# Brief: soft-fingered gripper for underwater handling

**Who and why**
- University and college robotics labs teach the handling of things that a hard gripper breaks. Their test piece is a raw egg yolk in a water tank.
- They need a fluid-driven gripper with soft fingers for a small robot arm. We expect to sell 10 a year.

**What it must do**
- Pick up and release soft objects 25 to 35 mm across, up to 20 g, from the tank floor. Only soft surfaces may touch them.
- Hold a firm 30 mm object against a 1.5 N pull.
- Curl a free finger through 150° in 10 s.
- Keep its hold when the pumps stop.
- Survive a pump that is left running.

**What it fits**
- Arm flange ISO 9409-1-31.5-4-M5: four M5 threads, 20 mm pilot, 5 mm dowel. The wrist above it is 90 mm in diameter and turns.
- The lab's syringe pumps: 5 or 10 mL syringes, -0.8 to 2.5 bar, silicone lines of 2 mm bore and 4 mm outside, Luer locks. A 2 N tug on a line must not reach the fittings.

**Size and mass**
- Fingertips to arm face: 160 to 210 mm. The wrist is not sealed, and the arm is short.
- Fingers reach at least 50 mm below the lowest rigid part.
- Everything within a 130 mm circle on the arm's axis.
- At most 350 g.

**Environment and care**
- Fresh water at room temperature, a few hours a week; stored dry. No electrics on the head.
- One person takes it off the arm in two minutes, still filled.

**Cost and maker**
- Build cost about €1,500, tooling included.
- The maker is a small prototype workshop with machining, sheet metal, welding, woodwork, rubber and resin casting, and printing in rigid plastics. It buys from the usual catalogues and can send out moulding, plating and laser work.

# The design

## What a yolk asks of a hand

A 20 g yolk weighs 0.2 N, so the 1.5 N pull sets the grip. The object must be touched gently over a wide area, and wet surfaces slip. I take a wet friction of 0.3.

| Question | Options | Decision |
|---|---|---|
| Fluid | Air, water | Water. Three fingers take about 4.2 mL at 2 bar; as air that is 4.2 × 3 = 12.6 mL at atmospheric pressure, more than a 10 mL syringe holds. |
| Fingers | Two, three, four | Three. Two must press with 0.75 N each and leave the object free to slip sideways. Four add ten castings a year. |
| Gripping face | Plain, open suction holes, closed membranes | Membranes. Plain fingertips hold 3 × 0.5 N × 0.3 = 0.45 N. An open hole that misses the object lets tank water into the line. |
| Finger material | Hydrogel, printed resin, silicone | Silicone. Hydrogel dries out on the shelf, and our printers run rigid plastics. |
| Finger build | Two glued halves, one piece on a lost core | One piece. A glued seam would run round every chamber, in peel. |

## Curling without hinges

Each finger has a flat belly and a half-round back. It is 70 mm long below its holder and tapers from 13 to 8 mm wide. Ten chambers at 7 mm pitch lie in the back. Water lengthens the back, the belly keeps its length, and the finger curls inward.

For 150°, each pitch turns 15°. At the root the crown lies 9 mm above the fibre that keeps its length, so it must grow 0.262 × 9 = 2.36 mm in 7 mm. Nine V-shaped slits let it do so.

**Moment needed.** Three fingers share 1.5 N. Each presses with 0.5 N at the last sucker but one, 57.5 mm from the middle of the first chamber: 29 N mm.

**Moment available.** That chamber has 56 mm² of area, 3.6 mm from the neutral fibre: 56 × 3.6 × 0.2 N/mm² = 40 N mm at 2 bar. The remaining 11 N mm stretches the walls. Two fingers would need 43 N mm each, and even the pumps' full 2.5 bar gives only 50.

The pressure sets the rubber. Hoop stress at the root is about 0.2 × 4.9 / 1.5 = 0.65 MPa. Shore 40 A silicone, with a modulus of 1.8 MPa, can carry that at rest; a cycling test must show that the slits' sharp roots don't tear. A silicone of 0.5 MPa would balloon. I expect ballooning at about 2.6 bar, so a relief valve opens at 2.2.

There are no bearings. The rubber's own spring straightens the finger, and drawing water out bends it about 15° backward. The hand needs this: with the fingers plumb, the fifth suckers leave a circle of only 32 mm, too small for a 35 mm object. The bend moves each of them out by 0.262 × 52² / (2 × 70) = 5 mm, which opens the circle to 42 mm.

## Twenty-one suckers on a second line

Each belly carries seven suckers, from 10 mm in diameter at the root to 4.5 mm at the tip. A 0.5 mm membrane closes each one. Suction behind it, down to -0.7 bar, draws it in and makes a vacuum against the object, while the line stays sealed. The largest has an 8 mm chamber, so it holds at most 50 mm² × 0.07 N/mm² = 3.5 N.

The last three suckers set what the fingertips hold. At 5, 4.3 and 3.5 mm they would hold 1.1 N a finger, and the hand would stand a pull of only 1.2 N: 0.45 N as plain fingertips and 0.75 N from suction, about three quarters of the full 3 × 1.1 × 0.3 = 0.99 N. So they are 5.5, 5 and 4.5 mm. Dishing the membranes takes about 0.15, 0.19 and 0.23 bar off the suction, which leaves 15.2 × 0.055 + 11.9 × 0.051 + 9.1 × 0.047 = 1.9 N a finger. The pull becomes 0.45 + 0.75 × 1.9 / 1.1 = 1.7 N.

The sucker channel runs 0.9 mm below the chamber floors. The two circuits never meet.

This line has its own relief valve, which suction keeps shut. With a plain cap there, a pump left pushing could reach 2.5 bar and put 1.8 MPa on the largest membrane, a dome of 7.3 mm radius. The valve opens at 0.3 bar, which puts 0.03 × 7.3 / (2 × 0.5) = 0.22 MPa on it, a third of the hoop stress at the finger's root.

## Keeping valves out of the wrist

Two stopcocks stand on the flange, 29 mm from the axis, with handles that reach 37 mm above it. Bolted straight to the arm, they would foul the 90 mm wrist. A 51 mm riser puts the arm face 48 mm above the flange.

The riser stays on the arm. The filled head hangs from it by one M6 screw, with a dowel for angle. A 5 mm key reaches the screw up the centre line, where the suckers leave 25 mm free.

Three side blocks hang from flats on the flange, and each carries a holder and its finger. In stainless steel the blocks would add about 150 g to a head of about 255 g and break the 350 g limit, so they are aluminium.

## Pieces for ten heads a year

| Piece | No. | Material | Process, and what it asks |
|---|---|---|---|
| Finger | 3 | Silicone, Shore 40 A | Vacuum cast in a two-part mould round a soluble core; both channels run out at the tip to hold the core |
| Holder | 3 | Resin | Vat printed with the socket upright, so that it drains |
| Side block | 3 | Aluminium 6061-T6 | Milled from flat bar, anodised |
| Flange | 1 | Aluminium 6061-T6 | Slice of round bar, milled and drilled, anodised |
| Riser | 1 | Aluminium 6061-T6 | Turned at both ends, drilled, anodised |
| Hose bracket, hose clamp | 1 each | PA12 | Powder printed in one build |
| Tube clip | 2 | Resin | Vat printed on its wide end |

The cost aim decides the holder. An injection mould would be carried by only 30 holders a year, and printing needs none. Fittings, tubes, valves and screws are catalogue parts, the metal ones in 316 stainless.

## Water lines

Each finger has two silicone tubes of 1 mm bore and 2 mm outside. Three tubes meet in a barbed cross for each circuit, and a Luer bulkhead leads up to the stopcock. Full curl in 10 s needs 0.14 mL/s a finger, which loses about 0.6 kPa in 100 mm of tube, so 1 mm is enough.

The main lines rise 50 mm behind the axis and pass the wrist with 3 mm to spare; a slack loop above the clamp lets it turn. A clamp on the riser takes their pull. Its grooves, 5 × 3 mm, flatten the 4 mm lines without closing them.

## Assembly and service

1. Bond two plugs and two tubes into each free finger. The holder's squeeze would later leave no room for adhesive.
2. Screw each holder to its block while its screw heads can be reached. Thread the tubes up through it and press the wetted root in. Slip a clip over each front finger's pair of tubes.
3. Fit dowels, bulkheads, crosses and valves to the flange, then the three finger units. Push the tubes onto the crosses.
4. Fill under water and shut the stopcocks.
5. Raise the head onto the riser, which is already bolted to the arm, drive the M6 screw, then connect and clamp the lines.

A worn finger comes off with its block: two screws from outside and two tubes.

## Check against the brief

| Target | Verdict |
|---|---|
| Objects 25 to 35 mm, 20 g, soft contact | To be tested; the largest need the backward bend |
| 1.5 N pull | Object held deep, with fingers curled under it: to be tested. Fingertips alone: to be tested; about 1.7 N estimated |
| 150° in 10 s | To be tested; one free finger only, as three meet on the centre line |
| Hold with pumps stopped | To be tested; the stopped plungers trap the water, and the stopcocks can lock it in by hand |
| Pump left running | Curl line: to be tested; its relief valve opens at 2.2 bar. Sucker line: to be tested, with the pressure that bursts a membrane; its relief valve opens at 0.3 bar. A stopcock turned to join only line and fingers cuts its relief valve off: each handle needs a stop, which isn't in the model yet |
| Arm flange and wrist | Flange: met, with four M5 screws on 31.5 mm, a 19.98 mm pilot for 20 and a 5 mm dowel. Wrist: 3 mm from the lines at the clamp; to be tested as it turns |
| Pump pressures and lines | Met: 2 and -0.7 bar, within 2.5 and -0.8; Luer connectors fit the 2 mm bore |
| 5 or 10 mL syringes | To be tested; 4.2 mL estimated for curl |
| 2 N tug on a line | To be tested |
| Fingertips to arm face | Met: 182 mm, within 160 to 210 |
| Reach below rigid parts | Met: 60 mm against 50, below the blocks' tongues |
| 130 mm circle | Gripper: met, 57 mm radius at the clamp screw against 65. The slack loop isn't drawn, and must be laid out inside that |
| 350 g | About 255 g estimated for the head, and 60 g for the riser, hose clamp and their screws; to be tested on a scale |
| Fresh water, dry storage, no electrics | No electrics: met; pumps and sensors stay on the bench. Water and storage: silicone, plastics, anodised aluminium and stainless; a soak test must show that the screws don't corrode the tapped aluminium |
| Off in two minutes, filled | To be tested; one screw and two Luer locks |
| €1,500 | Not costed; printed holders and catalogue fittings serve it, but moulds, labour and bought parts must be priced before release |

These weak spots stay open:
- Only 0.4 bar lies between the relief valve and the expected ballooning pressure. If a burst test finds less, the back walls must thicken.
- The smallest membranes dish only at about -0.23 bar. If the pull test fails, the last suckers must grow.
- The soluble core costs hand work on every finger. A trial batch has to time it.
- With the pumps dead, letting go means unscrewing both relief valves. Each line needs a bleed that opens by hand.

design.py (build123d, millimetres) builds the pieces and their assembly, and ends with product, the parts list, where each made piece names the folder of its shop programs. Its other words: bodies: what moves as one, the first standing still; joins: how the copies of a body hold; joints: a tree, each at 0 in the pose drawn; after: joints that move first; holds_by: the pair that keeps a setting, or hand, or load; loose: taken away before the rest moves; flexible: thin and springy; cables: drawn only; order: each copy with the way it comes from, and how far; show: about six seconds of the product at work; stands: false if it is held, hung or bolted down; mounted: what a wall, door or bench holds; prop: only held or worked on; flexes: a piece that bends as the hinge; hosted: borne by the machine named in part_of; part_of: the larger machine; carries: the load of its use; yearly: how many are made in a year; spec: the ratings, loads, sizes and flows of such a product; drives: what moves each axis; tools: tool points with their payload.

FILE: design.py
"""Three-finger hydraulic soft gripper with membrane suckers, for handling very soft things under water."""

import functools
import math

from build123d import *


# Head: heights count from the underside of the holders, radii from the centre line.
HEAD_Z = 77  # above the tank floor
FINGER_ANGLES = (210, 330, 90)  # near left, near right, rear
BELLY_R = 20

# Finger: X runs from belly to back, Y across, and s along it from the holder to the tip.
FINGER_LENGTH = 70
ROOT_LENGTH = 10
ROOT_WIDTH, TIP_WIDTH = 13, 8
BELLY = 5.5  # flat-sided layer under the half-round back
NEUTRAL = 3  # the fibre that keeps its length
ROOT_RIB = 0.7  # share of the back's radius that is left at the root
# The finger is moulded straight, and hangs plumb in its socket when vented, clear of the yolk.
GRIP_CURL, GRIP_LEAN, LEAN_AT = 11, 4, (2, 0, ROOT_LENGTH / 2)
CHAMBERS = 10
PITCH = FINGER_LENGTH / CHAMBERS
SLIT, SLIT_ROOT, SLIT_FLARE = 1, 0.6, 0.3  # a V that flares at its mouth
RIB, SLIT_FOOT = 0.45, 4
# Walls at the root and at the tip: they thin with the radius, so that no chamber balloons before the others
BACK_WALL, END_WALL = (1.5, 1.25), (1.4, 1)
FLOOR, CHAMBER_ROUND = 3.6, 0.5  # the chambers reach down into the belly
TIP_WALL = 2.5
CHANNEL_D = 1.6
PORT_D, PORT_DEPTH = 2.1, 6  # a tube is bonded into each port, and stops on the step to the channel
PLUG_D = 1.5  # both channels run out at the tip, to hold the core and to flush it out; a plug is bonded into each
CATCH, CATCH_Z, CATCH_L = 1, 8, 3  # a notch in each side of the root takes a ramped catch of the socket
CHANNEL_X = {"curl": BELLY, "sucker": 1.9}
SUCKERS = ((5.5, 10), (17, 8.5), (29, 7), (41, 6), (52, 5.5), (60.5, 5), (66.5, 4.5))  # s, diameter
STALK_D, STALK_H, CAP_H, RIM_ROUND = 0.55, 0.27, 0.33, 0.1  # shares of a sucker's diameter
# No membrane casts thinner than 0.5, so the small domes are flatter, and dish as the large ones do
MEMBRANE, DOME_SHARE, DOME_LESS = 0.5, 0.25, 0.6
BORE_SHARE, LENS_SHARE = 0.15, 0.8  # shares of a sucker's diameter
LEAST_BORE, LEAST_RIM = 0.8, 0.55  # in the smallest suckers
FLARE = 30

# Side block: X across, Y up from the shoulder, Z from the outer face inward.
BLOCK_R = 34  # inner face
BLOCK_W, BLOCK_T = 26, 5.5
BLOCK_H = 64
TONGUE_W, TONGUE_L, TONGUE_ROUND = 20, 10, 1
REBATE = 1  # at the tongue
SEAT = 0.7  # the shoulder that the flange sits on
EAR_ROUND = 1.5
CROSS_D, CROSS_Y = 3.5, 7
SCREW_SPAN, SCREW_Y = 16, 17.5
PEG_D, PEG_L, PEG_Y, PEG_DEPTH, PEG_PLAY = 3, 2, 12, 2.5, 0.3  # the holder's two pegs
EDGE = 0.3  # broken edges and lead-ins

# Holder: X outward from the finger's belly, Z up.
HOLDER_D, HOLDER_H, HOLDER_ROUND = 20, 13, 0.5
TAB_T = 3.5
TAB_H, TAB_ROUND = 23, 2
SQUEEZE, LEAD_IN = 0.3, 0.7  # a side, on the soft root

# A seat for the riser on top, six windows, and three flats for the side blocks
FLANGE_D, FLANGE_T = 75, 8
FLANGE_Z = BLOCK_H - FLANGE_T
FLAT_R = BLOCK_R + SEAT
WINDOWS, WINDOW_D, WINDOW_R = 6, 14, 20
DOWEL_D, DOWEL_L, DOWEL_IN, DOWEL_DEPTH, DOWEL_CLEAR = 3, 8, 5, 6, 3.1
DOWEL_FIT = 0.02  # tight in the flange and the riser
SLOT_W, SLOT_L, SLOT_DEPTH = 3.05, 3.7, 3.5  # blind, in the side block: the dowel places it sideways, the seat in height
THREAD_DEPTH, TAP_HOLE_DEPTH = 7, 8.5
REAM_STOCK, DRILL_ANGLE = 0.2, 118

# Riser: ISO 9409-1-31.5-4-M5 on top. It stays on the arm, and keeps the valves out of the wrist's room;
# the filled head goes on and off it by one screw, which a driver reaches along the centre line
RISER_D, RISER_L, RISER_SEAT, RISER_ROUND = 20, 51, 3, 1
RISER_BORE, RISER_FLOOR, RISER_DOWEL_R = 16, 15, 6.5
DRAIN_D = 3  # lets splashed water out of the riser's bore
ARM_D, ARM_T = 40, 6
PILOT_D, PILOT_H, PILOT_PLAY, PILOT_LEAD = 20, 2.5, 0.02, 0.5
BOLT_CIRCLE, BOLT_ANGLES, DOWEL_ANGLE = 31.5, (45, 135, 225, 315), 270
ARM_DOWEL_D, ARM_DOWEL_L, ARM_DOWEL_IN, ARM_DOWEL_DEPTH, KNOCK_OUT_D = 5, 8, 4, 4.5, 2.8

# Hose bracket and clamp: they take the pull of both lines, and lead them up outside a wrist of 90 mm
HOSE_X, HOSE_Y = 5.5, 50
GROOVE_W, GROOVE_H = 5, 3  # an oval: it flattens the line, and leaves it room to spread with its bore open
BRACKET_W, BRACKET_H, BRACKET_LIP, JAW_W, JAW_T = 12, 10, 3, 20, 4
CLAMP_LIP, CLAMP_PLAY, CLAMP_ROUND = 1.5, 0.3, 1

# Screws: all go in with threadlocker; the holder screws take 0.12 N m, which puts 14 MPa on the resin.
M3, M3_PITCH, M3_CLEAR = 3, 0.5, 3.4
M5, M5_CLEAR = 5, 5.5
M6, M6_PITCH, M6_CLEAR = 6, 1, 6.6
HOLDER_SCREW_L, BLOCK_SCREW_L, ARM_SCREW_L, RISER_SCREW_L, CLAMP_SCREW_L = 8, 10, 12, 16, 40

# Tubes
TUBE_D, TUBE_BORE = 2, 1
TUBE_LEAN, TUBE_V, TUBE_BEND_R = 24, 16, 6  # the near pairs' lean, and the rear pair's
# How far each tube keeps its heading at the finger and at the splitter, and how far it bows aside, as shares of its span;
# the two that cross the head bow round the way of the riser's screw
TUBE_SWEEP = {"curl": ((0.3, 0.45, 0), (0.4, 0.35, 0.7), (0.2, 0.4, 0)), "sucker": ((0.3, 0.35, 0.6), (0.35, 0.4, 0), (0.2, 0.45, 0))}
CLIP_L, CLIP_W0, CLIP_W1, CLIP_UP = 10, 4, 6.5, 1.9
CLIP_BORE = 2.3  # the clip is captive on its two tubes, and slides on them without pinching

# Barbs: shank, crest, length
TUBE_BARB, LINE_BARB = (1.2, 1.4, 4), (2.6, 3.4, 6)
BARB_BORE = 0.8

# Bulkheads, splitters and stopcocks, one of each for a line
BULKHEAD_R = 29
BULKHEAD_ANGLES = {"curl": 150, "sucker": 30}
UNF_D, UNF_PITCH = 6.35, 0.907  # 1/4-28 UNF
BULKHEAD_AF, BULKHEAD_HEX, BULKHEAD_THREAD_L = 8, 3, 9.5
LINK_L = 9
SPLITTER_HUB = 2  # from its centre to the foot of each barb
OUTLETS = {"curl": (-90, 180, 90), "sucker": (180, 90, -90)}  # the barb that feeds each finger, turned from the inlet about X
COCK_BARREL, COCK_L, COCK_PLUG, COCK_ARM, COCK_DROP = 9, 12, 5, 19, 16
HANDLE_L, HANDLE_W, HANDLE_HUB = 12, 2.5, 4
RELIEF_D, RELIEF_L, RELIEF_SPOUT = 9, 10, 4
LINE_D, LINE_L = 4, 20

# Luer lock to ISO 80369-7
LUER_TIP, LUER_TAPER, LUER_IN, LUER_DEPTH, LUER_BORE = 4, 0.06, 5, 7.5, 2
LUER_THREAD, LUER_PITCH, LUER_THREAD_L = 7.8, 2.5, 2.9
LUER_COLLAR, LUER_TUBE, LUER_L, LUER_BACK = 10, 6, 6, 4

# Yolk
YOLK_D, YOLK_H, YOLK_FOOT, YOLK_WAIST, YOLK_X, DENT_R = 34, 29, 15, 12, 1.5, 5.5

# Ratings
CURL_BAR, RELIEF_BAR, SUCKER_BAR, SUCKER_RELIEF_BAR = 2, 2.2, -0.7, 0.3
FULL_CURL, BACK_CURL, CURL_SECONDS = 150, 15, 10
GRIP_NEWTONS, PAYLOAD_KG = 1.5, 0.02

ACROSS = (-SCREW_SPAN / 2, SCREW_SPAN / 2)
BLOCK_TAPS = [(x, SCREW_Y) for x in ACROSS]
BLOCK_PEGS = [(x, PEG_Y) for x in ACROSS]
BLOCK_BOLTS = [(x, FLANGE_Z + FLANGE_T / 2) for x in ACROSS]
BLOCK_DOWEL = (0, FLANGE_Z + FLANGE_T / 2)
PORT_SPAN = CHANNEL_X["curl"] - CHANNEL_X["sucker"]
CLIP_SPAN = PORT_SPAN * math.cos(math.radians(TUBE_LEAN))
BOTTOM = (Align.CENTER, Align.CENTER, Align.MIN)
TOP = (Align.CENTER, Align.CENTER, Align.MAX)
UP, DOWN = (0, 0, 1), (0, 0, -1)
FLIP = Rot(180, 0, 0)


def polar(r, angle):
    return r * math.cos(math.radians(angle)), r * math.sin(math.radians(angle))


def at(place, x=0, y=0, z=0):
    return (place * Pos(x, y, z)).position


def way(place, x=0, y=0, z=0):
    return at(place, x, y, z) - at(place)


def turned(points):
    """A body of revolution about Z through (r, z)."""
    with BuildPart() as part:
        with BuildSketch(Plane.XZ):
            with BuildLine():
                Polyline(*points, close=True)
            make_face()
        revolve(axis=Axis.Z)
    return part.part


def lead_in(d):
    """The chamfer at the mouth of a hole that runs down from z = 0."""
    return turned([(0, 0), (d / 2 + EDGE, 0), (0, -d / 2 - EDGE)])


# ---------------------------------------------------------------- finger


def station(s):
    """The place of the finger's cross-section at s."""
    return Pos(0, 0, -s)


def tapered(root, tip, s):
    return root + (tip - root) * s / FINGER_LENGTH


def half_width(s):
    return tapered(ROOT_WIDTH, TIP_WIDTH, s) / 2


def d_section(s, floor=0, wall=0):
    r = half_width(s) - wall
    with BuildSketch() as section:
        with BuildLine():
            Polyline((BELLY, r), (floor, r), (floor, -r), (BELLY, -r))
            ThreePointArc((BELLY, -r), (BELLY + r, 0), (BELLY, r))
        make_face()
    return station(s) * section.sketch


def root_section(grow=0):
    """The belly with its half-round rib."""
    r, rib, shoulder = half_width(0) + grow, ROOT_RIB * half_width(0) + grow, BELLY + grow
    foot = math.sqrt(rib**2 - grow**2)
    with BuildSketch() as section:
        with BuildLine():
            Polyline((shoulder, foot), (shoulder, r), (-grow, r), (-grow, -r), (shoulder, -r), (shoulder, -foot))
            ThreePointArc((shoulder, -foot), (BELLY + rib, 0), (shoulder, foot))
        make_face()
    return section.sketch


def chamber(k):
    """The room between two slits, with rounded corners."""
    start, end = k * PITCH, (k + 1) * PITCH - SLIT
    ends = (start + tapered(*END_WALL, start), min(end - tapered(*END_WALL, end), FINGER_LENGTH - TIP_WALL))
    with BuildPart() as room:
        loft([d_section(s, FLOOR, tapered(*BACK_WALL, s)) for s in ends], ruled=True)
        fillet(room.edges().group_by(Axis.X)[0] + room.faces().filter_by(Axis.Z).edges(), CHAMBER_ROUND)
    return room.part


def slit(s):
    """The gap between two chambers: a ring round the rib, which ends on the sides of the belly."""
    r = half_width(s)
    flank = [(RIB * r, SLIT_ROOT / 2), (r - SLIT_FLARE, SLIT / 2), (r + SLIT_FLARE, SLIT / 2 + 2 * SLIT_FLARE)]
    with BuildPart() as gap:
        with BuildSketch(Plane.XZ.shift_origin((BELLY, 0, 0))):
            with BuildLine():
                Polyline(*flank, *[(x, -z) for x, z in reversed(flank)], close=True)
            make_face()
        revolve(axis=Axis((BELLY, 0, 0), UP))
        split(bisect_by=Plane.YZ.offset(SLIT_FOOT))
    return station(s) * gap.part


def dome_height(d):
    return DOME_SHARE * d - DOME_LESS


def dome_radius(d):
    return (d**2 / 4 + dome_height(d)**2) / (2 * dome_height(d))


def sucker_levels(d):
    """Heights above the belly: top of the stalk, of the flare, of the rim and of the dome."""
    stalk = STALK_H * d
    flare = stalk + (1 - STALK_D) * d / 2 * math.tan(math.radians(FLARE))
    top = flare + CAP_H * d
    return stalk, flare, top - dome_height(d), top


def sucker(d):
    """A flared stalk under a domed membrane, along -X."""
    stalk, flare, rim, top = sucker_levels(d)
    neck = STALK_D * d / 2
    with BuildPart() as part:
        with BuildSketch() as profile:
            with BuildLine():
                Polyline((-top, 0), (0, 0), (0, neck), (-stalk, neck), (-flare, d / 2), (-rim, d / 2))
                RadiusArc((-rim, d / 2), (-top, 0), -dome_radius(d))
            make_face()
            fillet(profile.vertices().group_by(Axis.Y)[-1], RIM_ROUND * d)
        revolve(axis=Axis.X)
    return part.part


def sucker_room(d):
    """The bore through the stalk, and the lens-shaped chamber behind the membrane."""
    top = sucker_levels(d)[-1]
    bore, lens = max(BORE_SHARE * d, LEAST_BORE) / 2, min(LENS_SHARE * d / 2, d / 2 - LEAST_RIM)
    inner = dome_radius(d) - MEMBRANE
    edge = top - dome_radius(d) + math.sqrt(inner**2 - lens**2)
    throat = edge - (lens - bore) * math.tan(math.radians(FLARE))
    with BuildPart() as part:
        with BuildSketch():
            with BuildLine():
                Polyline((MEMBRANE - top, 0), (CHANNEL_X["sucker"], 0), (CHANNEL_X["sucker"], bore), (-throat, bore), (-edge, lens))
                RadiusArc((-edge, lens), (MEMBRANE - top, 0), -inner)
            make_face()
        revolve(axis=Axis.X)
    return part.part


@functools.cache
def finger_room(line):
    """All that the water fills: the curl channel with its chambers, or the sucker channel with its suckers."""
    with BuildPart() as room:
        with BuildSketch(Plane.XY.offset(ROOT_LENGTH)):
            with Locations((CHANNEL_X[line], 0)):
                Circle(CHANNEL_D / 2)
        extrude(amount=-ROOT_LENGTH - FINGER_LENGTH)
        with Locations((CHANNEL_X[line], 0, ROOT_LENGTH)):
            Cylinder(PORT_D / 2, PORT_DEPTH, align=TOP)
            add(lead_in(PORT_D))
        if line == "curl":
            add([chamber(k) for k in range(CHAMBERS)])
        else:
            add([station(s) * sucker_room(d) for s, d in SUCKERS])
    return room.part


@functools.cache
def finger_skin():
    with BuildPart() as skin:
        loft([d_section(0), d_section(FINGER_LENGTH)], ruled=True)
        add([slit(k * PITCH - SLIT / 2) for k in range(1, CHAMBERS)], mode=Mode.SUBTRACT)
        extrude(root_section(), ROOT_LENGTH, dir=UP)
        with Locations(*[(BELLY / 2, side * ROOT_WIDTH / 2, CATCH_Z) for side in (-1, 1)]):
            Box(2 * BELLY, 2 * CATCH, CATCH_L, align=TOP, mode=Mode.SUBTRACT)
        add([station(s) * sucker(d) for s, d in SUCKERS])
    return skin.part


def make_finger():
    with BuildPart() as finger:
        add(finger_skin())
        add([finger_room(line) for line in CHANNEL_X], mode=Mode.SUBTRACT)
    return finger.part


def make_tip_plug():
    with BuildPart() as plug:
        Cylinder(PLUG_D / 2, TIP_WALL, align=BOTTOM)
    return plug.part


# ---------------------------------------------------------------- holder, side block, flange and riser


def make_holder():
    back = BLOCK_R - BELLY_R
    socket = ((0, LEAD_IN), (LEAD_IN, 0), (HOLDER_H, 0))
    side, tip = ROOT_WIDTH / 2, ROOT_WIDTH / 2 - CATCH
    with BuildPart() as holder:
        with BuildSketch(Plane.XZ):
            with Locations((back, 0)):
                Rectangle(HOLDER_D, HOLDER_H, align=(Align.MAX, Align.MIN))
                Rectangle(TAB_T, TAB_H, align=(Align.MAX, Align.MIN))
        extrude(amount=BLOCK_W / 2, both=True)
        fillet(holder.edges().filter_by(Axis.X).group_by(Axis.Z)[-1], TAB_ROUND)
        fillet(holder.edges().filter_by(Axis.Z).group_by(Axis.X)[0], HOLDER_ROUND)
        loft([Pos(0, 0, z) * root_section(grow - SQUEEZE) for z, grow in socket], ruled=True, mode=Mode.SUBTRACT)
        with BuildSketch(Plane.YZ):
            with BuildLine():
                Polyline((side, CATCH_Z), (tip, CATCH_Z), (tip, CATCH_Z - LEAD_IN), (side, CATCH_Z - CATCH_L), close=True)
            make_face()
            mirror(about=Plane.YZ)
        extrude(amount=BELLY)
        with BuildSketch(Plane.YZ.offset(back)):
            with Locations(*BLOCK_TAPS):
                Circle(M3_CLEAR / 2)
        extrude(amount=-TAB_T, mode=Mode.SUBTRACT)
        with BuildSketch(Plane.YZ.offset(back)):
            with Locations(*BLOCK_PEGS):
                Circle((PEG_D - PEG_PLAY) / 2)
        extrude(amount=PEG_L)
        chamfer(holder.edges().group_by(Axis.X)[-1], EDGE)
    return holder.part


def make_side_block():
    neck = BLOCK_T - SEAT
    through = ((BLOCK_TAPS, M3, BLOCK_T), (BLOCK_BOLTS, M3_CLEAR, neck))
    with BuildPart() as block:
        with BuildSketch(Plane.YZ) as side:
            with BuildLine():
                Polyline((0, 0), (BLOCK_H, 0), (BLOCK_H, neck), (FLANGE_Z, neck), (FLANGE_Z, BLOCK_T), (0, BLOCK_T), close=True)
            make_face()
            outer, inner = side.vertices().group_by(Axis.X)[0].sort_by(Axis.Y)
            fillet(outer, EAR_ROUND)
            fillet(side.vertices().sort_by_distance(inner)[0], REBATE)
            with Locations((CROSS_Y, BLOCK_T / 2)):
                Circle(CROSS_D / 2, mode=Mode.SUBTRACT)
        extrude(amount=BLOCK_W / 2, both=True)
        chamfer(block.edges().filter_by(Axis.Y).group_by(Axis.Z)[0], EDGE)
        with BuildSketch() as tongue:
            Rectangle(TONGUE_W, TONGUE_L, align=(Align.CENTER, Align.MAX))
            fillet(tongue.vertices().group_by(Axis.Y)[0], TONGUE_ROUND)
        extrude(amount=BLOCK_T - REBATE)
        chamfer([edge for edge in block.edges().group_by(Axis.Z)[0] if edge.center().Y < -EDGE], EDGE)
        Box(TONGUE_W, EAR_ROUND, BLOCK_T - REBATE, align=(Align.CENTER, Align.MIN, Align.MIN))
        with BuildSketch(Plane.YZ):
            with Locations((REBATE - TONGUE_L, BLOCK_T - 2 * REBATE)):
                Rectangle(REBATE, REBATE, align=(Align.MAX, Align.MIN))
                Circle(REBATE, mode=Mode.SUBTRACT)
        extrude(amount=TONGUE_W / 2, both=True, mode=Mode.SUBTRACT)
        with BuildSketch(Plane.XY.offset(neck)):
            with Locations(BLOCK_DOWEL):
                SlotOverall(SLOT_L, SLOT_W, rotation=90)
        extrude(amount=-SLOT_DEPTH, mode=Mode.SUBTRACT)
        seat_face = block.faces().filter_by(Axis.Z).group_by(Axis.Z)[-2][0]
        chamfer(seat_face.inner_wires().edges(), EDGE)
        for points, d, depth in through:
            with Locations(*points):
                Cylinder(d / 2, depth, align=BOTTOM, mode=Mode.SUBTRACT)
                add([Pos(0, 0, depth) * lead_in(d), FLIP * lead_in(d)], mode=Mode.SUBTRACT)
        with Locations(*[(x, y, BLOCK_T) for x, y in BLOCK_PEGS]):
            Cylinder(PEG_D / 2, PEG_DEPTH, align=TOP, mode=Mode.SUBTRACT)
            add(lead_in(PEG_D), mode=Mode.SUBTRACT)
    return block.part


ARM_BOLTS = [polar(BOLT_CIRCLE / 2, a) for a in BOLT_ANGLES]
ARM_DOWEL = polar(BOLT_CIRCLE / 2, DOWEL_ANGLE)
RISER_DOWEL = polar(RISER_DOWEL_R, DOWEL_ANGLE)
CLAMP_SEAT = Plane((0, ARM_D / 2, RISER_L - ARM_T / 2), x_dir=(-1, 0, 0), z_dir=(0, 1, 0)).location
DRAIN = Plane((0, RISER_D / 2, RISER_FLOOR + DRAIN_D / 2 + EDGE), z_dir=(0, 1, 0)).location
FLANGE_WINDOWS = [polar(WINDOW_R, 360 * k / WINDOWS) for k in range(WINDOWS)]
FLANGE_PORTS = [polar(BULKHEAD_R, a) for a in BULKHEAD_ANGLES.values()]
FLATS = [Plane((*polar(FLAT_R, a), FLANGE_T / 2), x_dir=(*polar(1, a + 90), 0), z_dir=(*polar(1, a), 0)).location for a in FINGER_ANGLES]


def through_hole(d, depth):
    """From z = 0 upward, with a lead-in at each end."""
    return turned([(0, 0), (d / 2 + EDGE, 0), (d / 2, EDGE), (d / 2, depth - EDGE), (d / 2 + EDGE, depth), (0, depth)])


def blind_hole(d, depth):
    """From z = 0 downward, with a lead-in."""
    return turned([(0, 0), (d / 2 + EDGE, 0), (d / 2, -EDGE), (d / 2, -depth), (0, -depth)])


def drill_point(d):
    return turned([(0, 0), (d / 2, 0), (0, -d / 2 / math.tan(math.radians(DRILL_ANGLE / 2)))])


def tapped_hole():
    """M3, from z = 0 downward."""
    with BuildPart() as hole:
        add(blind_hole(M3, THREAD_DEPTH))
        Cylinder((M3 - M3_PITCH) / 2, TAP_HOLE_DEPTH, align=TOP)
    return hole.part


def make_flange():
    floor = FLANGE_T - RISER_SEAT
    through = (([(0, 0)], M6_CLEAR, floor), ([RISER_DOWEL], DOWEL_CLEAR, floor), (FLANGE_WINDOWS, WINDOW_D, FLANGE_T), (FLANGE_PORTS, UNF_D, FLANGE_T))
    with BuildPart() as flange:
        with BuildSketch():
            Circle(FLANGE_D / 2)
            with PolarLocations(FLAT_R, len(FINGER_ANGLES), FINGER_ANGLES[0]):
                Rectangle(FLANGE_D, FLANGE_D / 2, align=(Align.MIN, Align.CENTER), mode=Mode.SUBTRACT)
        extrude(amount=FLANGE_T)
        chamfer(flange.faces().filter_by(Axis.Z).edges(), EDGE)
        with Locations((0, 0, FLANGE_T)):
            add(blind_hole(RISER_D, RISER_SEAT), mode=Mode.SUBTRACT)
        for points, d, depth in through:
            with Locations(*points):
                add(through_hole(d, depth), mode=Mode.SUBTRACT)
        with Locations(*FLATS):
            add(blind_hole(DOWEL_D - DOWEL_FIT, DOWEL_DEPTH), mode=Mode.SUBTRACT)
            with Locations(*[(x, 0) for x in ACROSS]):
                add(tapped_hole(), mode=Mode.SUBTRACT)
    return flange.part


def make_riser():
    """Its foot is z = 0, and its arm face RISER_L."""
    column, disc, pilot = (RISER_D - PILOT_PLAY) / 2, ARM_D / 2, (PILOT_D - PILOT_PLAY) / 2
    under, top = RISER_L - ARM_T, RISER_L + PILOT_H
    with BuildPart() as riser:
        with BuildSketch(Plane.XZ) as profile:
            with BuildLine():
                Polyline((0, 0), (column, 0), (column, under), (disc, under), (disc, RISER_L), (pilot, RISER_L), (pilot, top), (0, top), close=True)
            make_face()
            foot, neck, _, nose = profile.vertices().group_by(Axis.X)[1].sort_by(Axis.Y)
            chamfer([foot, nose], PILOT_LEAD)
            chamfer(profile.vertices().group_by(Axis.X)[-1], EDGE)
            fillet(profile.vertices().sort_by_distance(neck)[0], RISER_ROUND)
        revolve(axis=Axis.Z)
        with Locations((0, 0, top)):
            add(blind_hole(RISER_BORE, top - RISER_FLOOR), mode=Mode.SUBTRACT)
        with Locations(FLIP):
            add(blind_hole(M6, RISER_FLOOR), mode=Mode.SUBTRACT)
        with Locations(Pos(*RISER_DOWEL) * FLIP):
            add(blind_hole(DOWEL_D - DOWEL_FIT, DOWEL_DEPTH), mode=Mode.SUBTRACT)
        with Locations(*[(x, y, RISER_L) for x, y in ARM_BOLTS]):
            add(blind_hole(M5_CLEAR, ARM_T), mode=Mode.SUBTRACT)
        with Locations((*ARM_DOWEL, RISER_L)):
            add(blind_hole(ARM_DOWEL_D - DOWEL_FIT, ARM_DOWEL_DEPTH), mode=Mode.SUBTRACT)
            add(Pos(0, 0, -ARM_DOWEL_DEPTH) * drill_point(ARM_DOWEL_D - REAM_STOCK), mode=Mode.SUBTRACT)
            Cylinder(KNOCK_OUT_D / 2, ARM_T, align=TOP, mode=Mode.SUBTRACT)
        with Locations(CLAMP_SEAT):
            add(tapped_hole(), mode=Mode.SUBTRACT)
        with Locations(DRAIN):
            Cylinder(DRAIN_D / 2, RISER_D - RISER_BORE, align=TOP, mode=Mode.SUBTRACT)
    return riser.part


def clamp_holes():
    """The grooves for both lines, and the way of the screw between them; the arm face is z = 0."""
    with BuildPart() as holes:
        for x in (-HOSE_X, HOSE_X):
            for z, grow in ((-BRACKET_H, EDGE), (EDGE - BRACKET_H, 0), (-EDGE, 0), (0, EDGE)):
                with BuildSketch(Plane.XY.offset(z)):
                    with Locations((x, HOSE_Y)):
                        SlotOverall(GROOVE_W + 2 * grow, GROOVE_H + 2 * grow)
            loft(ruled=True)
        with BuildSketch(Plane.XZ):
            with Locations((0, -ARM_T / 2)):
                Circle(M3_CLEAR / 2)
        extrude(amount=-HOSE_Y - JAW_T)
    return holes.part


def make_hose_bracket():
    """It lies on the rim of the riser's disc, with a lip under it."""
    with BuildPart() as bracket:
        with BuildSketch() as outline:
            with Locations((0, HOSE_Y)):
                Rectangle(BRACKET_W, HOSE_Y - ARM_D / 2 + BRACKET_LIP, align=(Align.CENTER, Align.MAX))
                Rectangle(JAW_W, JAW_T, align=(Align.CENTER, Align.MAX))
            fillet(outline.vertices().group_by(Axis.Y)[1], CLAMP_ROUND)
        extrude(amount=-BRACKET_H)
        Cylinder(ARM_D / 2, ARM_T + CLAMP_PLAY, align=TOP, mode=Mode.SUBTRACT)
        add(clamp_holes(), mode=Mode.SUBTRACT)
    return bracket.part


def make_hose_clamp():
    """It closes on the bracket's jaw, and two lips keep it from turning."""
    with BuildPart() as clamp:
        with BuildSketch() as outline:
            with Locations((0, HOSE_Y - CLAMP_LIP)):
                Rectangle(JAW_W + 2 * (CLAMP_PLAY + CLAMP_LIP), CLAMP_LIP + JAW_T, align=(Align.CENTER, Align.MIN))
                Rectangle(JAW_W + 2 * CLAMP_PLAY, CLAMP_LIP, align=(Align.CENTER, Align.MIN), mode=Mode.SUBTRACT)
            fillet(outline.vertices().group_by(Axis.Y)[-1], CLAMP_ROUND)
        extrude(amount=-BRACKET_H)
        add(clamp_holes(), mode=Mode.SUBTRACT)
    return clamp.part


# ---------------------------------------------------------------- where things stand

HEAD = Pos(0, 0, HEAD_Z)
SPOKES = [HEAD * Rot(0, 0, a) for a in FINGER_ANGLES]
ROOTS = [spoke * Pos(BELLY_R, 0, 0) for spoke in SPOKES]
GRIPPING = [root * Pos(*LEAN_AT) * Rot(0, GRIP_LEAN, 0) * Pos(*LEAN_AT).inverse() for root in ROOTS]
BLOCKS = [spoke * Plane((BLOCK_R + BLOCK_T, 0, 0), x_dir=(0, -1, 0), z_dir=(-1, 0, 0)).location for spoke in SPOKES]
FLANGE = HEAD * Pos(0, 0, FLANGE_Z)
RISER = FLANGE * Pos(0, 0, FLANGE_T - RISER_SEAT)
ARM = RISER * Pos(0, 0, RISER_L)
BULKHEADS = {line: FLANGE * Rot(0, 0, a) * Pos(BULKHEAD_R, 0, FLANGE_T) for line, a in BULKHEAD_ANGLES.items()}
LINKS = {line: place * Pos(0, 0, -BULKHEAD_THREAD_L - LINK_L) for line, place in BULKHEADS.items()}
SPLITTERS = {line: place * Pos(0, 0, -SPLITTER_HUB) for line, place in LINKS.items()}
COCKS = {line: place * Pos(0, 0, BULKHEAD_HEX + LUER_L + COCK_DROP) for line, place in BULKHEADS.items()}
COCK_PORTS = [Rot(angle, 0, 0) * Pos(0, 0, COCK_ARM) for angle in (90, -90)]
LINE_PORTS = {line: place * mouth for (line, place), mouth in zip(COCKS.items(), COCK_PORTS)}  # to the rear
BLEED_PORTS = {line: place * mouth for (line, place), mouth in zip(COCKS.items(), reversed(COCK_PORTS))}  # to the front
NEAR = (0, 1)  # the fingers whose tubes lean inward side by side, in a clip; the rear pair parts in a V


def port(finger, line):
    """The mouth of a channel in a finger's root; its X is the way that the tube leans."""
    heading = 180 if finger in NEAR else {"curl": 90, "sucker": 270}[line]
    return GRIPPING[finger] * Pos(CHANNEL_X[line], 0, ROOT_LENGTH) * Rot(0, 0, heading)


def leaning(finger, line):
    """Where a tube has bent over to its lean, with Z along the tube."""
    return port(finger, line) * Pos(TUBE_BEND_R, 0, 0) * Rot(0, TUBE_LEAN if finger in NEAR else TUBE_V, 0) * Pos(-TUBE_BEND_R, 0, 0)


def clip_place(finger):
    return leaning(finger, "sucker") * Pos(-CLIP_SPAN / 2, 0, CLIP_UP)


# ---------------------------------------------------------------- tubes


def make_tube_clip():
    with BuildPart() as clip:
        for z, w in ((0, CLIP_W0), (CLIP_L, CLIP_W1)):
            with BuildSketch(Plane.XY.offset(z)):
                SlotCenterToCenter(CLIP_SPAN, w)
        loft()
        with Locations((-CLIP_SPAN / 2, 0, CLIP_L), (CLIP_SPAN / 2, 0, CLIP_L)):
            Cylinder(CLIP_BORE / 2, CLIP_L, align=TOP, mode=Mode.SUBTRACT)
            add(lead_in(CLIP_BORE), mode=Mode.SUBTRACT)
    return clip.part


def tube_path(finger, line):
    mouth, lean = port(finger, line), leaning(finger, line)
    outlet = SPLITTERS[line] * Rot(OUTLETS[line][finger], 0, 0) * Pos(0, 0, SPLITTER_HUB)
    straight = CLIP_UP + CLIP_L + (CHANNEL_X[line] - CHANNEL_X["sucker"]) * math.sin(math.radians(TUBE_LEAN))
    free, tip = at(lean, z=straight), at(outlet, z=TUBE_BARB[2])
    rise, run, bow = (share * (tip - free).length for share in TUBE_SWEEP[line][finger])
    high, near = at(lean, z=straight + rise), at(outlet, z=TUBE_BARB[2] + run)
    with BuildLine() as path:
        Line(at(mouth, z=-PORT_DEPTH), at(mouth))
        TangentArc(at(mouth), at(lean), tangent=way(mouth, z=1))
        Line(at(lean), free)
        Bezier(free, high, (high + near) / 2 + way(lean, y=bow), near, tip)
        Line(tip, at(outlet))
    return path.wire()


def make_tube(finger, line):
    """Silicone tube from a port to its splitter, about the port's mouth."""
    path = tube_path(finger, line).moved(port(finger, line).inverse())
    with BuildPart() as tube:
        with BuildSketch(Plane.XY.offset(-PORT_DEPTH)):
            Circle(TUBE_D / 2)
            Circle(TUBE_BORE / 2, mode=Mode.SUBTRACT)
        sweep(path=path)
    return tube.part


def make_link_tube():
    with BuildPart() as tube:
        with BuildSketch():
            Circle(TUBE_D / 2)
            Circle(TUBE_BORE / 2, mode=Mode.SUBTRACT)
        extrude(amount=LINK_L)
    return tube.part


# ---------------------------------------------------------------- bought fittings and fasteners


def barb(sizes, bore=BARB_BORE):
    """A hose barb that stands on z = 0."""
    shank_d, crest_d, length = sizes
    return turned([(bore / 2, 0), (shank_d / 2, 0), (shank_d / 2, length / 2), (crest_d / 2, length / 2), (shank_d / 2, length), (bore / 2, length)])


def luer_r(depth):
    """Radius of the Luer taper at that depth in its socket."""
    return (LUER_TIP + LUER_TAPER * (LUER_IN - depth)) / 2


def luer_socket(length):
    """Female Luer lock with its two lugs; the mouth is z = 0 and looks up."""
    bore, tube = LUER_BORE / 2, LUER_TUBE / 2
    with BuildPart() as socket:
        with BuildSketch():
            Circle(LUER_THREAD / 2)
            Rectangle(LUER_THREAD + 1, LUER_TUBE - 1, mode=Mode.INTERSECT)
        extrude(amount=-LUER_THREAD_L)
        Cylinder(tube, length, align=TOP)
        add(turned([(0, 0), (luer_r(0), 0), (luer_r(LUER_DEPTH), -LUER_DEPTH), (bore, -LUER_DEPTH), (bore, -length), (0, -length)]), mode=Mode.SUBTRACT)
    return socket.part


def luer_cone(bore):
    """Male Luer lock as it sits in a socket whose mouth is z = 0."""
    collar, thread, gap, edge = LUER_COLLAR / 2, LUER_THREAD / 2, LUER_DEPTH - LUER_IN, 0.5
    return turned([(bore / 2, -LUER_IN), (luer_r(LUER_IN), -LUER_IN), (luer_r(-gap), gap), (thread, gap), (thread, -LUER_THREAD_L),
                   (collar, -LUER_THREAD_L), (collar, LUER_BACK - edge), (collar - edge, LUER_BACK), (bore / 2, LUER_BACK)])


def make_bulkhead():
    """Female Luer above, barb below; its hexagon bears on z = 0."""
    with BuildPart() as bulkhead:
        with BuildSketch():
            RegularPolygon(BULKHEAD_AF / 2, 6, major_radius=False)
            Circle(LUER_TUBE / 2, mode=Mode.SUBTRACT)
        extrude(amount=BULKHEAD_HEX)
        add(Pos(0, 0, BULKHEAD_HEX + LUER_L) * luer_socket(BULKHEAD_HEX + LUER_L))
        Cylinder(UNF_D / 2, BULKHEAD_THREAD_L, align=TOP)
        Cylinder(BARB_BORE / 2, BULKHEAD_THREAD_L, align=TOP, mode=Mode.SUBTRACT)
        add(Pos(0, 0, -BULKHEAD_THREAD_L) * FLIP * barb(TUBE_BARB))
    return bulkhead.part


def make_splitter():
    """Barbed cross in the YZ plane: the inlet looks up."""
    with BuildPart() as cross:
        Box(1.5 * SPLITTER_HUB, 2 * SPLITTER_HUB, 2 * SPLITTER_HUB)
        chamfer(cross.edges().filter_by(Axis.X), SPLITTER_HUB / 3)
        for angle in (0, *OUTLETS["curl"]):
            with Locations(Rot(angle, 0, 0)):
                Cylinder(BARB_BORE / 2, SPLITTER_HUB, align=BOTTOM, mode=Mode.SUBTRACT)
                add(Pos(0, 0, SPLITTER_HUB) * barb(TUBE_BARB))
    return cross.part


def make_stopcock():
    """Three-way stopcock: line and bleed port along Y, and below them a swivel lock for the bulkhead; the plug lies along X."""
    with BuildPart() as body:
        Cylinder(COCK_BARREL / 2, COCK_L, rotation=(0, 90, 0))
        add([place * luer_socket(COCK_ARM - LUER_BORE) for place in COCK_PORTS])
        add(Pos(0, 0, -COCK_DROP) * luer_cone(LUER_BORE))
        Cylinder(LUER_TUBE / 2, COCK_DROP - LUER_BACK, align=TOP)
        Cylinder(LUER_BORE / 2, COCK_DROP, align=TOP, mode=Mode.SUBTRACT)
        Cylinder(LUER_BORE / 2, 2 * COCK_DROP, rotation=(90, 0, 0), mode=Mode.SUBTRACT)
        Cylinder(COCK_PLUG / 2, COCK_L, rotation=(0, 90, 0), mode=Mode.SUBTRACT)
    return body.part


def make_stopcock_plug():
    """The plug's T bore lies along the three wings of its handle."""
    r, end, bead, hub = COCK_PLUG / 2 - 0.02, COCK_L / 2 + 0.05, COCK_PLUG / 2 + 0.5, COCK_BARREL / 2
    with BuildPart() as plug:
        add(Rot(0, 90, 0) * turned([(0, -end - 1), (bead, -end - 1), (bead, -end), (r, -end), (r, end), (hub, end), (hub, end + HANDLE_HUB), (0, end + HANDLE_HUB)]))
        with BuildSketch(Plane.YZ.offset(end + HANDLE_HUB / 2)):
            SlotOverall(2 * HANDLE_L, HANDLE_W)
            with Locations((0, -HANDLE_L / 2)):
                SlotOverall(HANDLE_L, HANDLE_W, rotation=90)
        extrude(amount=HANDLE_W)
        Cylinder(LUER_BORE / 2, COCK_BARREL, align=TOP, mode=Mode.SUBTRACT)
        Cylinder(LUER_BORE / 2, COCK_BARREL, rotation=(90, 0, 0), mode=Mode.SUBTRACT)
    return plug.part


def make_relief_valve():
    """Shut, on a male Luer lock; its spout spills into the tank."""
    with BuildPart() as valve:
        add(luer_cone(LUER_BORE))
        with Locations((0, 0, LUER_BACK)):
            Cylinder(RELIEF_D / 2, RELIEF_L, align=BOTTOM)
        chamfer(valve.edges().group_by(Axis.Z)[-1], RELIEF_D / 10)
        with Locations((0, 0, LUER_BACK + RELIEF_L)):
            Cylinder(LUER_TIP / 2, RELIEF_SPOUT, align=BOTTOM)
            Cylinder(LUER_BORE / 2, RELIEF_SPOUT, align=BOTTOM, mode=Mode.SUBTRACT)
    return valve.part


def make_line_connector():
    with BuildPart() as connector:
        add([luer_cone(LUER_BORE), Pos(0, 0, LUER_BACK) * barb(LINE_BARB, LUER_BORE)])
    return connector.part


def shank(d, length):
    tip = 0.12 * d
    return turned([(0, 0), (d / 2, 0), (d / 2, tip - length), (d / 2 - tip, -length), (0, -length)])


def make_holder_screw():
    """ISO 1207 M3, slotted cheese head."""
    head_d, head_h, head_round, slot_w, slot_h = 5.5, 2, 0.4, 0.8, 0.9
    with BuildPart() as screw:
        Cylinder(head_d / 2, head_h, align=BOTTOM)
        fillet(screw.edges().group_by(Axis.Z)[-1], head_round)
        with Locations((0, 0, head_h)):
            Box(2 * head_d, slot_w, slot_h, align=TOP, mode=Mode.SUBTRACT)
        add(shank(M3, HOLDER_SCREW_L))
    return screw.part


def cap_screw(d, length, head_d, key):
    """ISO 4762."""
    with BuildPart() as screw:
        Cylinder(head_d / 2, d, align=BOTTOM)
        chamfer(screw.edges().group_by(Axis.Z)[-1], d / 10)
        with BuildSketch(Plane.XY.offset(d)):
            RegularPolygon(key / 2, 6, major_radius=False)
        extrude(amount=-0.55 * d, mode=Mode.SUBTRACT)
        add(shank(d, length))
    return screw.part


def make_block_screw():
    return cap_screw(M3, BLOCK_SCREW_L, head_d=5.5, key=2.5)


def make_arm_screw():
    return cap_screw(M5, ARM_SCREW_L, head_d=8.5, key=4)


def make_riser_screw():
    return cap_screw(M6, RISER_SCREW_L, head_d=10, key=5)


def make_clamp_screw():
    return cap_screw(M3, CLAMP_SCREW_L, head_d=5.5, key=2.5)


def dowel(d, length):
    """ISO 2338."""
    with BuildPart() as pin:
        Cylinder(d / 2, length, align=BOTTOM)
        chamfer(pin.edges().filter_by(GeomType.CIRCLE), d / 10)
    return pin.part


def make_block_dowel():
    return dowel(DOWEL_D, DOWEL_L)


def make_riser_dowel():
    return dowel(DOWEL_D, DOWEL_L)


def make_arm_dowel():
    return dowel(ARM_DOWEL_D, ARM_DOWEL_L)


def make_yolk():
    """A raw yolk, slumped on the floor and dented by the last suckers of each finger."""
    with BuildPart() as yolk:
        with BuildSketch(Plane.XZ):
            with BuildLine():
                EllipticalCenterArc((YOLK_FOOT / 2, YOLK_WAIST), (YOLK_D - YOLK_FOOT) / 2, YOLK_WAIST, start_angle=-90, arc_size=90)
                EllipticalCenterArc((0, YOLK_WAIST), YOLK_D / 2, YOLK_H - YOLK_WAIST, start_angle=0, arc_size=90)
                Polyline((0, YOLK_H), (0, 0), (YOLK_FOOT / 2, 0))
            make_face()
        revolve(axis=Axis.Z)
        for finger in GRIPPING:
            upper, lower = (at(Pos(-YOLK_X, 0, 0) * finger * station(s), x=DENT_R - sucker_levels(d)[-1]) for s, d in SUCKERS[-3:-1])
            with Locations(Plane(lower, z_dir=upper - lower)):
                Cylinder(DENT_R, 2 * YOLK_H, mode=Mode.SUBTRACT)
    return yolk.part

if __name__ == "__main__":
    finger, tip_plug, holder, block, clip = make_finger(), make_tip_plug(), make_holder(), make_side_block(), make_tube_clip()
    holder_screw, block_screw, arm_screw, block_dowel = make_holder_screw(), make_block_screw(), make_arm_screw(), make_block_dowel()
    bulkhead, link, splitter, cock, plug = make_bulkhead(), make_link_tube(), make_splitter(), make_stopcock(), make_stopcock_plug()
    connector = make_line_connector()
    assembly = Compound(children=[
        RISER * make_riser(),  # Riser-1
        ARM * Pos(*ARM_DOWEL, -ARM_DOWEL_IN) * make_arm_dowel(),  # Arm dowel-1
        *[ARM * Pos(x, y, -ARM_T) * FLIP * arm_screw for x, y in ARM_BOLTS],  # Arm screw
        RISER * Pos(*RISER_DOWEL, DOWEL_IN - DOWEL_L) * make_riser_dowel(),  # Riser dowel-1
        ARM * make_hose_bracket(),  # Hose bracket-1
        ARM * make_hose_clamp(),  # Hose clamp-1
        RISER * CLAMP_SEAT * Pos(0, 0, HOSE_Y + JAW_T - ARM_D / 2) * make_clamp_screw(),  # Clamp screw-1
        FLANGE * make_flange(),  # Flange-1
        FLANGE * FLIP * make_riser_screw(),  # Riser screw-1
        *[FLANGE * flat * Pos(0, 0, -DOWEL_IN) * block_dowel for flat in FLATS],  # Block dowel
        *[place * block for place in BLOCKS],  # Side block
        *[place * Pos(x, y, 0) * FLIP * block_screw for place in BLOCKS for x, y in BLOCK_BOLTS],  # Block screw
        *[place * holder for place in ROOTS],  # Holder
        *[place * Pos(x, y, BLOCK_T + TAB_T) * holder_screw for place in BLOCKS for x, y in BLOCK_TAPS],  # Holder screw
        *[place * finger for place in GRIPPING],  # Finger
        *[place * station(FINGER_LENGTH) * Pos(x, 0, 0) * tip_plug for place in GRIPPING for x in CHANNEL_X.values()],  # Tip plug
        port(0, "curl") * make_tube(0, "curl"),  # Left curl tube-1
        port(0, "sucker") * make_tube(0, "sucker"),  # Left sucker tube-1
        port(1, "curl") * make_tube(1, "curl"),  # Right curl tube-1
        port(1, "sucker") * make_tube(1, "sucker"),  # Right sucker tube-1
        port(2, "curl") * make_tube(2, "curl"),  # Rear curl tube-1
        port(2, "sucker") * make_tube(2, "sucker"),  # Rear sucker tube-1
        *[clip_place(k) * clip for k in NEAR],  # Tube clip
        *[place * splitter for place in SPLITTERS.values()],  # Splitter
        *[place * link for place in LINKS.values()],  # Link tube
        *[place * bulkhead for place in BULKHEADS.values()],  # Bulkhead
        *[place * cock for place in COCKS.values()],  # Stopcock
        *[place * plug for place in COCKS.values()],  # Stopcock plug
        BLEED_PORTS["curl"] * make_relief_valve(),  # Relief valve-1
        BLEED_PORTS["sucker"] * make_relief_valve(),  # Sucker relief valve-1
        *[place * connector for place in LINE_PORTS.values()],  # Line connector
        Pos(YOLK_X, 0, 0) * make_yolk(),  # Yolk-1
    ])

# ---------------------------------------------------------------- product

SIDES = ("Left", "Right", "Rear")
FINGERS = range(len(SIDES))
OUT = [way(spoke, x=1) for spoke in SPOKES]
ARM_SCREWS = [f"Arm screw-{k + 1}" for k in range(len(ARM_BOLTS))]
STAINLESS = {"material": "stainless steel 316", "finish": "stainless steel"}
WHITE_PP = {"material": "PP", "finish": "white plastic"}
GEL = {"material": "silicone", "finish": "translucent #b9c78a plastic"}
NYLON = {"material": "PA12", "finish": "dark grey plastic"}
STOPCOCK = "three-way Luer lock stopcock, 3 bar, with a swivel male lock on the side port"
SILICONE_TUBE = {"bought": "silicone tube 1 x 2, Shore 70 A, cut to length", "material": "silicone", "finish": "clear", "tube": TUBE_D}
PIVOT_S = 4 * PITCH - SLIT / 2
PIVOTS = [place * station(PIVOT_S) * Pos(NEUTRAL, 0, 0) for place in GRIPPING]
# The full curl is that of one free finger; on their common line the three meet at PINCH.
OPEN, PINCH, LET_GO, YOLK_AWAY = -GRIP_CURL - BACK_CURL, 14, -20, 45
# At 200 kPa a free finger curls by 150 degrees, and a blocked one presses with 0.5 N at its last sucker but one; -20 kPa bends it back by 15.
# The rating is that force about the axis. The chambers balloon at 260 kPa, above the relief valve's 220.
TOOL_S, TOOL_D = SUCKERS[-2]
CURL_TORQUE = math.floor(GRIP_NEWTONS / len(FINGERS) * (TOOL_S - PIVOT_S)) / 1000
LOCK = 180  # of a stopcock
# Both lines end blind, in the chambers and behind the membranes: line, bar, s and x of the first room that it fills.
FLOW_ENDS = (("curl", CURL_BAR, (PITCH - SLIT) / 2, BELLY + CHANNEL_D), ("sucker", SUCKER_BAR, SUCKERS[0][0], -sucker_levels(SUCKERS[0][1])[2]))


def tube_name(k, line):
    return f"{SIDES[k]} {line} tube"


def thread(male, d, pitch, start, end):
    return {"male": male, "d": d, "pitch": pitch, "from": start, "to": end}


def luer_thread(male, mouth):
    return thread(male, LUER_THREAD, LUER_PITCH, at(mouth), at(mouth, z=-LUER_THREAD_L))


def pair(name, k):
    return [f"{name}-{2 * k + 1}", f"{name}-{2 * k + 2}"]


def curl(angle):
    return {f"curl {k + 1}": angle for k in FINGERS}


def finger_unit(k):
    """Finger, holder, side block and tubes are put together and tried for leaks on the bench, and go onto the flange as one.
    Each tube slips into its open port on a pin, which is drawn once the adhesive has set. The socket narrows the ports,
    so the tubes are bonded into the free finger, and are then threaded up through the holder ahead of the wetted root."""
    n = k + 1
    return [
        {"group": f"plugged finger {n}", "steps": [
            {"put": [f"Finger-{n}"]},
            {"put": pair("Tip plug", k), "from": way(GRIPPING[k], z=-1), "travel": 5},
            *[{"put": [f"{tube_name(k, line)}-1"], "from": way(GRIPPING[k], z=1), "travel": 2 * PORT_DEPTH} for line in reversed(CHANNEL_X)],
        ]},
        {"group": f"finger unit {n}", "steps": [
            {"put": [f"Side block-{n}"]},
            {"put": [f"Holder-{n}"], "from": -OUT[k], "travel": 10},
            {"put": pair("Holder screw", k), "from": -OUT[k], "travel": 25},
            {"put": [f"@plugged finger {n}"], "from": DOWN, "travel": 60},
            *([{"put": [f"Tube clip-{n}"], "from": way(clip_place(k), z=1), "travel": 12}] if k in NEAR else []),
        ]},
    ]


def finger_set(k):
    """Once a unit is screwed on, the free ends of its tubes are pushed onto the splitters."""
    return [
        {"put": [f"@finger unit {k + 1}"], "from": OUT[k], "travel": 30},
        {"put": pair("Block screw", k), "from": OUT[k], "travel": 15},
    ]


def supply_line(line, x):
    """From its connector through the hose clamp, and on up the arm."""
    barb_tip = at(LINE_PORTS[line], z=LUER_BACK + LINE_BARB[2])
    heading = way(LINE_PORTS[line], z=1)
    return {"d": LINE_D, "finish": "clear", "through": [["head", at(LINE_PORTS[line], z=LUER_BACK), heading], ["head", barb_tip, heading],
                                                        *[["head", at(ARM, x, HOSE_Y, z), UP] for z in (-BRACKET_H, 0, LINE_L)]]}


product = {
    "name": "Three-finger hydraulic soft gripper with membrane suckers",
    "yearly": 10,
    "part_of": "robot arm",
    "stands": False,
    "mounted": ["Riser-1", *ARM_SCREWS],
    "pieces": {
        "Finger": {"folder": "finger", **GEL, "flexible": True},
        "Tip plug": {"bought": "silicone cord 1.5, cut to length", **GEL},
        "Holder": {"folder": "holder", "material": "resin", "finish": "translucent #8e1420 plastic"},
        "Side block": {"folder": "side_block", "material": "aluminium 6061-T6", "finish": "aluminium"},
        "Flange": {"folder": "flange", "material": "aluminium 6061-T6", "finish": "aluminium"},
        "Tube clip": {"folder": "tube_clip", "material": "resin", "finish": "#2a5cb8 plastic"},
        "Riser": {"folder": "riser", "material": "aluminium 6061-T6", "finish": "aluminium"},
        "Hose bracket": {"folder": "hose_bracket", **NYLON},
        "Hose clamp": {"folder": "hose_clamp", **NYLON},
        **{tube_name(k, line): SILICONE_TUBE for k in FINGERS for line in CHANNEL_X},
        "Link tube": SILICONE_TUBE,
        "Splitter": {"bought": "barbed cross for 1 mm bore", **WHITE_PP},
        "Bulkhead": {"bought": "female Luer lock bulkhead, 1/4-28 UNF, barb for 1 mm bore", **STAINLESS,
                     "threads": [thread(True, UNF_D, UNF_PITCH, (0, 0, 0), (0, 0, -BULKHEAD_THREAD_L)), luer_thread(True, Pos(0, 0, BULKHEAD_HEX + LUER_L))]},
        "Stopcock": {"bought": STOPCOCK, "material": "PC", "finish": "clear",
                     "threads": [luer_thread(False, Pos(0, 0, -COCK_DROP)), *[luer_thread(True, mouth) for mouth in COCK_PORTS]]},
        "Stopcock plug": {"bought": STOPCOCK, "material": "HDPE", "finish": "white plastic"},
        "Sucker relief valve": {"bought": f"male Luer lock check valve for water, opens outward at {SUCKER_RELIEF_BAR} bar", **WHITE_PP, "threads": [luer_thread(False, Pos())]},
        "Relief valve": {"bought": f"male Luer lock relief valve for water, opens at {RELIEF_BAR} bar", **WHITE_PP, "threads": [luer_thread(False, Pos())]},
        "Line connector": {"bought": "swivel male Luer lock to barb for 2 mm bore", **WHITE_PP, "threads": [luer_thread(False, Pos())]},
        "Holder screw": {"bought": "ISO1207 M3x8 slotted cheese head screw", **STAINLESS, "threads": [thread(True, M3, M3_PITCH, (0, 0, 0), (0, 0, -HOLDER_SCREW_L))]},
        "Block screw": {"bought": "ISO4762 M3x10", **STAINLESS},
        "Arm screw": {"bought": "ISO4762 M5x12", **STAINLESS, "hosted": True},
        "Riser screw": {"bought": "ISO4762 M6x16", **STAINLESS},
        "Clamp screw": {"bought": "ISO4762 M3x40", **STAINLESS},
        "Block dowel": {"bought": "ISO2338 3x8", **STAINLESS},
        "Riser dowel": {"bought": "ISO2338 3x8", **STAINLESS},
        "Arm dowel": {"bought": "ISO2338 5x8", **STAINLESS},
        "Yolk": {"bought": "raw egg yolk", "prop": True, "finish": "#f0a410 plastic", "grams": 17},
    },
    "bodies": {
        "head": [],
        **{f"finger {k + 1}": [f"Finger-{k + 1}", *pair("Tip plug", k)] for k in FINGERS},
        **{f"{line} valve": [f"Stopcock plug-{n}"] for n, line in enumerate(COCKS, 1)},
        "yolk": ["Yolk-1"],
    },
    "joins": [
        *[[dowel_name, "Riser-1", "press"] for dowel_name in ("Arm dowel-1", "Riser dowel-1")],
        *[[f"Block dowel-{k + 1}", "Flange-1", "press"] for k in FINGERS],
        *[[f"Finger-{k + 1}", f"Holder-{k + 1}", "press"] for k in FINGERS],
        # Tubes and plugs are bonded with RTV silicone adhesive.
        *[[name, f"Finger-{k + 1}", "glue"] for k in FINGERS for name in (*pair("Tip plug", k), *[f"{tube_name(k, line)}-1" for line in CHANNEL_X])],
        *[[f"{tube_name(k, line)}-1", f"Splitter-{n}", "press"] for k in FINGERS for n, line in enumerate(CHANNEL_X, 1)],
        *[[f"Link tube-{n}", f"{other}-{n}", "press"] for n in (1, 2) for other in ("Bulkhead", "Splitter")],
    ],
    "joints": [
        *[{"name": f"curl {n}", "type": "hinge", "on": "head", "moves": f"finger {n}", "at": at(pivot), "axis": way(pivot, y=1),
           "range": [OPEN, FULL_CURL - GRIP_CURL], "flexes": f"Finger-{n}"} for n, pivot in enumerate(PIVOTS, 1)],
        # A stopcock is open to all three ports at 0. At 180 it locks the water in the fingers, and leaves the pump on the bleed port.
        *[{"name": f"{line} valve", "type": "hinge", "on": "head", "moves": f"{line} valve", "at": at(place), "axis": way(place, x=1),
           "holds_by": [f"Stopcock-{n}", f"Stopcock plug-{n}"]} for n, (line, place) in enumerate(COCKS.items(), 1)],
        # In use the yolk lies still and the arm carries the head to it and away
        {"name": "yolk", "type": "slide", "on": "head", "moves": "yolk", "at": (YOLK_X, 0, 0), "axis": (0, -1, 0), "range": [0, YOLK_AWAY], "loose": True, "after": curl(LET_GO)},
    ],
    # Each finger is its own bellows actuator, and one syringe pump on the bench moves all three together
    # The membranes flex within the finger and have no joint; the largest dishes at -5 kPa and the smallest at -23,
    # and at -70 kPa they hold 3.2 N on the largest and 1.9 N on the last three together
    "drives": [{"joint": f"curl {k + 1}", "by": [f"Holder-{k + 1}", f"Finger-{k + 1}"], "rated": CURL_TORQUE, "peak": CURL_TORQUE, "speed": FULL_CURL / CURL_SECONDS} for k in FINGERS],
    "tools": [{"on": f"Finger-{n}", "at": at(place * station(TOOL_S), x=-sucker_levels(TOOL_D)[-1]), "payload_kg": PAYLOAD_KG} for n, place in enumerate(GRIPPING, 1)],
    # The full load is for a thing held deep, with the fingers curled under it; wet fingertips alone hold about 1.7 N.
    "carries": [{"on": [f"Finger-{k + 1}" for k in FINGERS], "newtons": GRIP_NEWTONS}],
    # The head has no electrics. Two syringe pumps on the bench feed it with water, each through a 2 x 4 silicone line (Shore 70 A)
    # that is clipped along the arm, with a slack loop for the wrist above the hose clamp:
    #   curl:   5 mL syringe, -20 kPa (open) to 200 kPa, by Stopcock-1, Bulkhead-1 and Splitter-1 to the ten chambers of each finger, which take 1.4 mL;
    #   sucker: 10 mL syringe, 0 to -70 kPa, by Stopcock-2, Bulkhead-2 and Splitter-2 to the seven suckers of each finger.
    # The pumps' 24 V supply, stepper drivers, end switches and stop button stay on the bench with their controller,
    # and so does a pressure sensor on a tee at each pump, which stops it at the rated pressure. A relief valve on each line backs it up.
    # A stopped plunger holds the pose; unscrewing both relief valves vents the fingers, which straighten and let go.
    "cables": [supply_line("curl", -HOSE_X), supply_line("sucker", HOSE_X)],
    # The head is built, filled and tested on the bench, and goes onto the riser as one.
    "order": [
        {"put": ["Riser-1"]},
        {"put": ["Arm dowel-1"], "from": UP, "travel": 12},
        {"put": ["Riser dowel-1"], "from": DOWN, "travel": 10},
        {"put": ARM_SCREWS, "from": DOWN, "travel": 15},
        *[step for k in FINGERS for step in finger_unit(k)],
        {"group": "head", "steps": [
            {"put": ["Flange-1"]},
            *[{"put": [f"Block dowel-{k + 1}"], "from": OUT[k], "travel": 10} for k in FINGERS],
            {"put": pair("Bulkhead", 0), "from": UP, "travel": 20},
            {"put": pair("Link tube", 0), "from": DOWN, "travel": 10},
            {"put": pair("Splitter", 0), "from": DOWN, "travel": 10},
            *[{"put": [f"Stopcock-{n}", f"Stopcock plug-{n}"], "from": UP, "travel": 15} for n in (1, 2)],
            *[{"put": [name], "from": way(place, z=1), "travel": 12} for name, place in zip(("Relief valve-1", "Sucker relief valve-1"), BLEED_PORTS.values())],
            *[step for k in FINGERS for step in finger_set(k)],
        ]},
        {"put": ["@head"], "from": DOWN, "travel": 45},
        {"put": ["Riser screw-1"], "from": DOWN, "travel": FLANGE_Z + FINGER_LENGTH + RISER_SCREW_L},
        *[{"put": [f"Line connector-{n}"], "from": way(place, z=1), "travel": 8} for n, place in enumerate(LINE_PORTS.values(), 1)],
        *[{"put": [name], "from": way(CLAMP_SEAT, z=1), "travel": CLAMP_SCREW_L} for name in ("Hose bracket-1", "Hose clamp-1", "Clamp screw-1")],
        {"put": ["Yolk-1"], "from": DOWN, "travel": 30},
    ],
    "show": [
        {"move": curl(OPEN), "seconds": 1},
        {"move": {"yolk": YOLK_AWAY}, "seconds": 0.7},
        {"move": curl(PINCH), "seconds": 1},
        {"move": curl(OPEN), "seconds": 1},
        {"move": {"yolk": 0}, "seconds": 0.7},
        {"move": curl(0), "seconds": 1},
        {"move": {f"{line} valve": LOCK for line in COCKS}, "seconds": 0.7},
    ],
    "spec": {
        "grams": 255,  # an estimate: 55 for fingers, holders and tubes, 75 for the side blocks, 125 for flange, screws and fittings
        "mates": [["Riser-1", "PCD 31.5"]],
        "loads": [{"in": f"Finger-{k + 1}", "bar": RELIEF_BAR} for k in FINGERS],
        "flows": [{"of": "water", "bar": bar, "in": at(LINE_PORTS[line], z=LUER_BACK - 1), "out": at(place * station(s), x=x),
                   "open": {f"{line} valve": 0}, "shut": {f"{line} valve": LOCK}, "bore": LEAST_BORE} for line, bar, s, x in FLOW_ENDS for place in GRIPPING],
    },
}
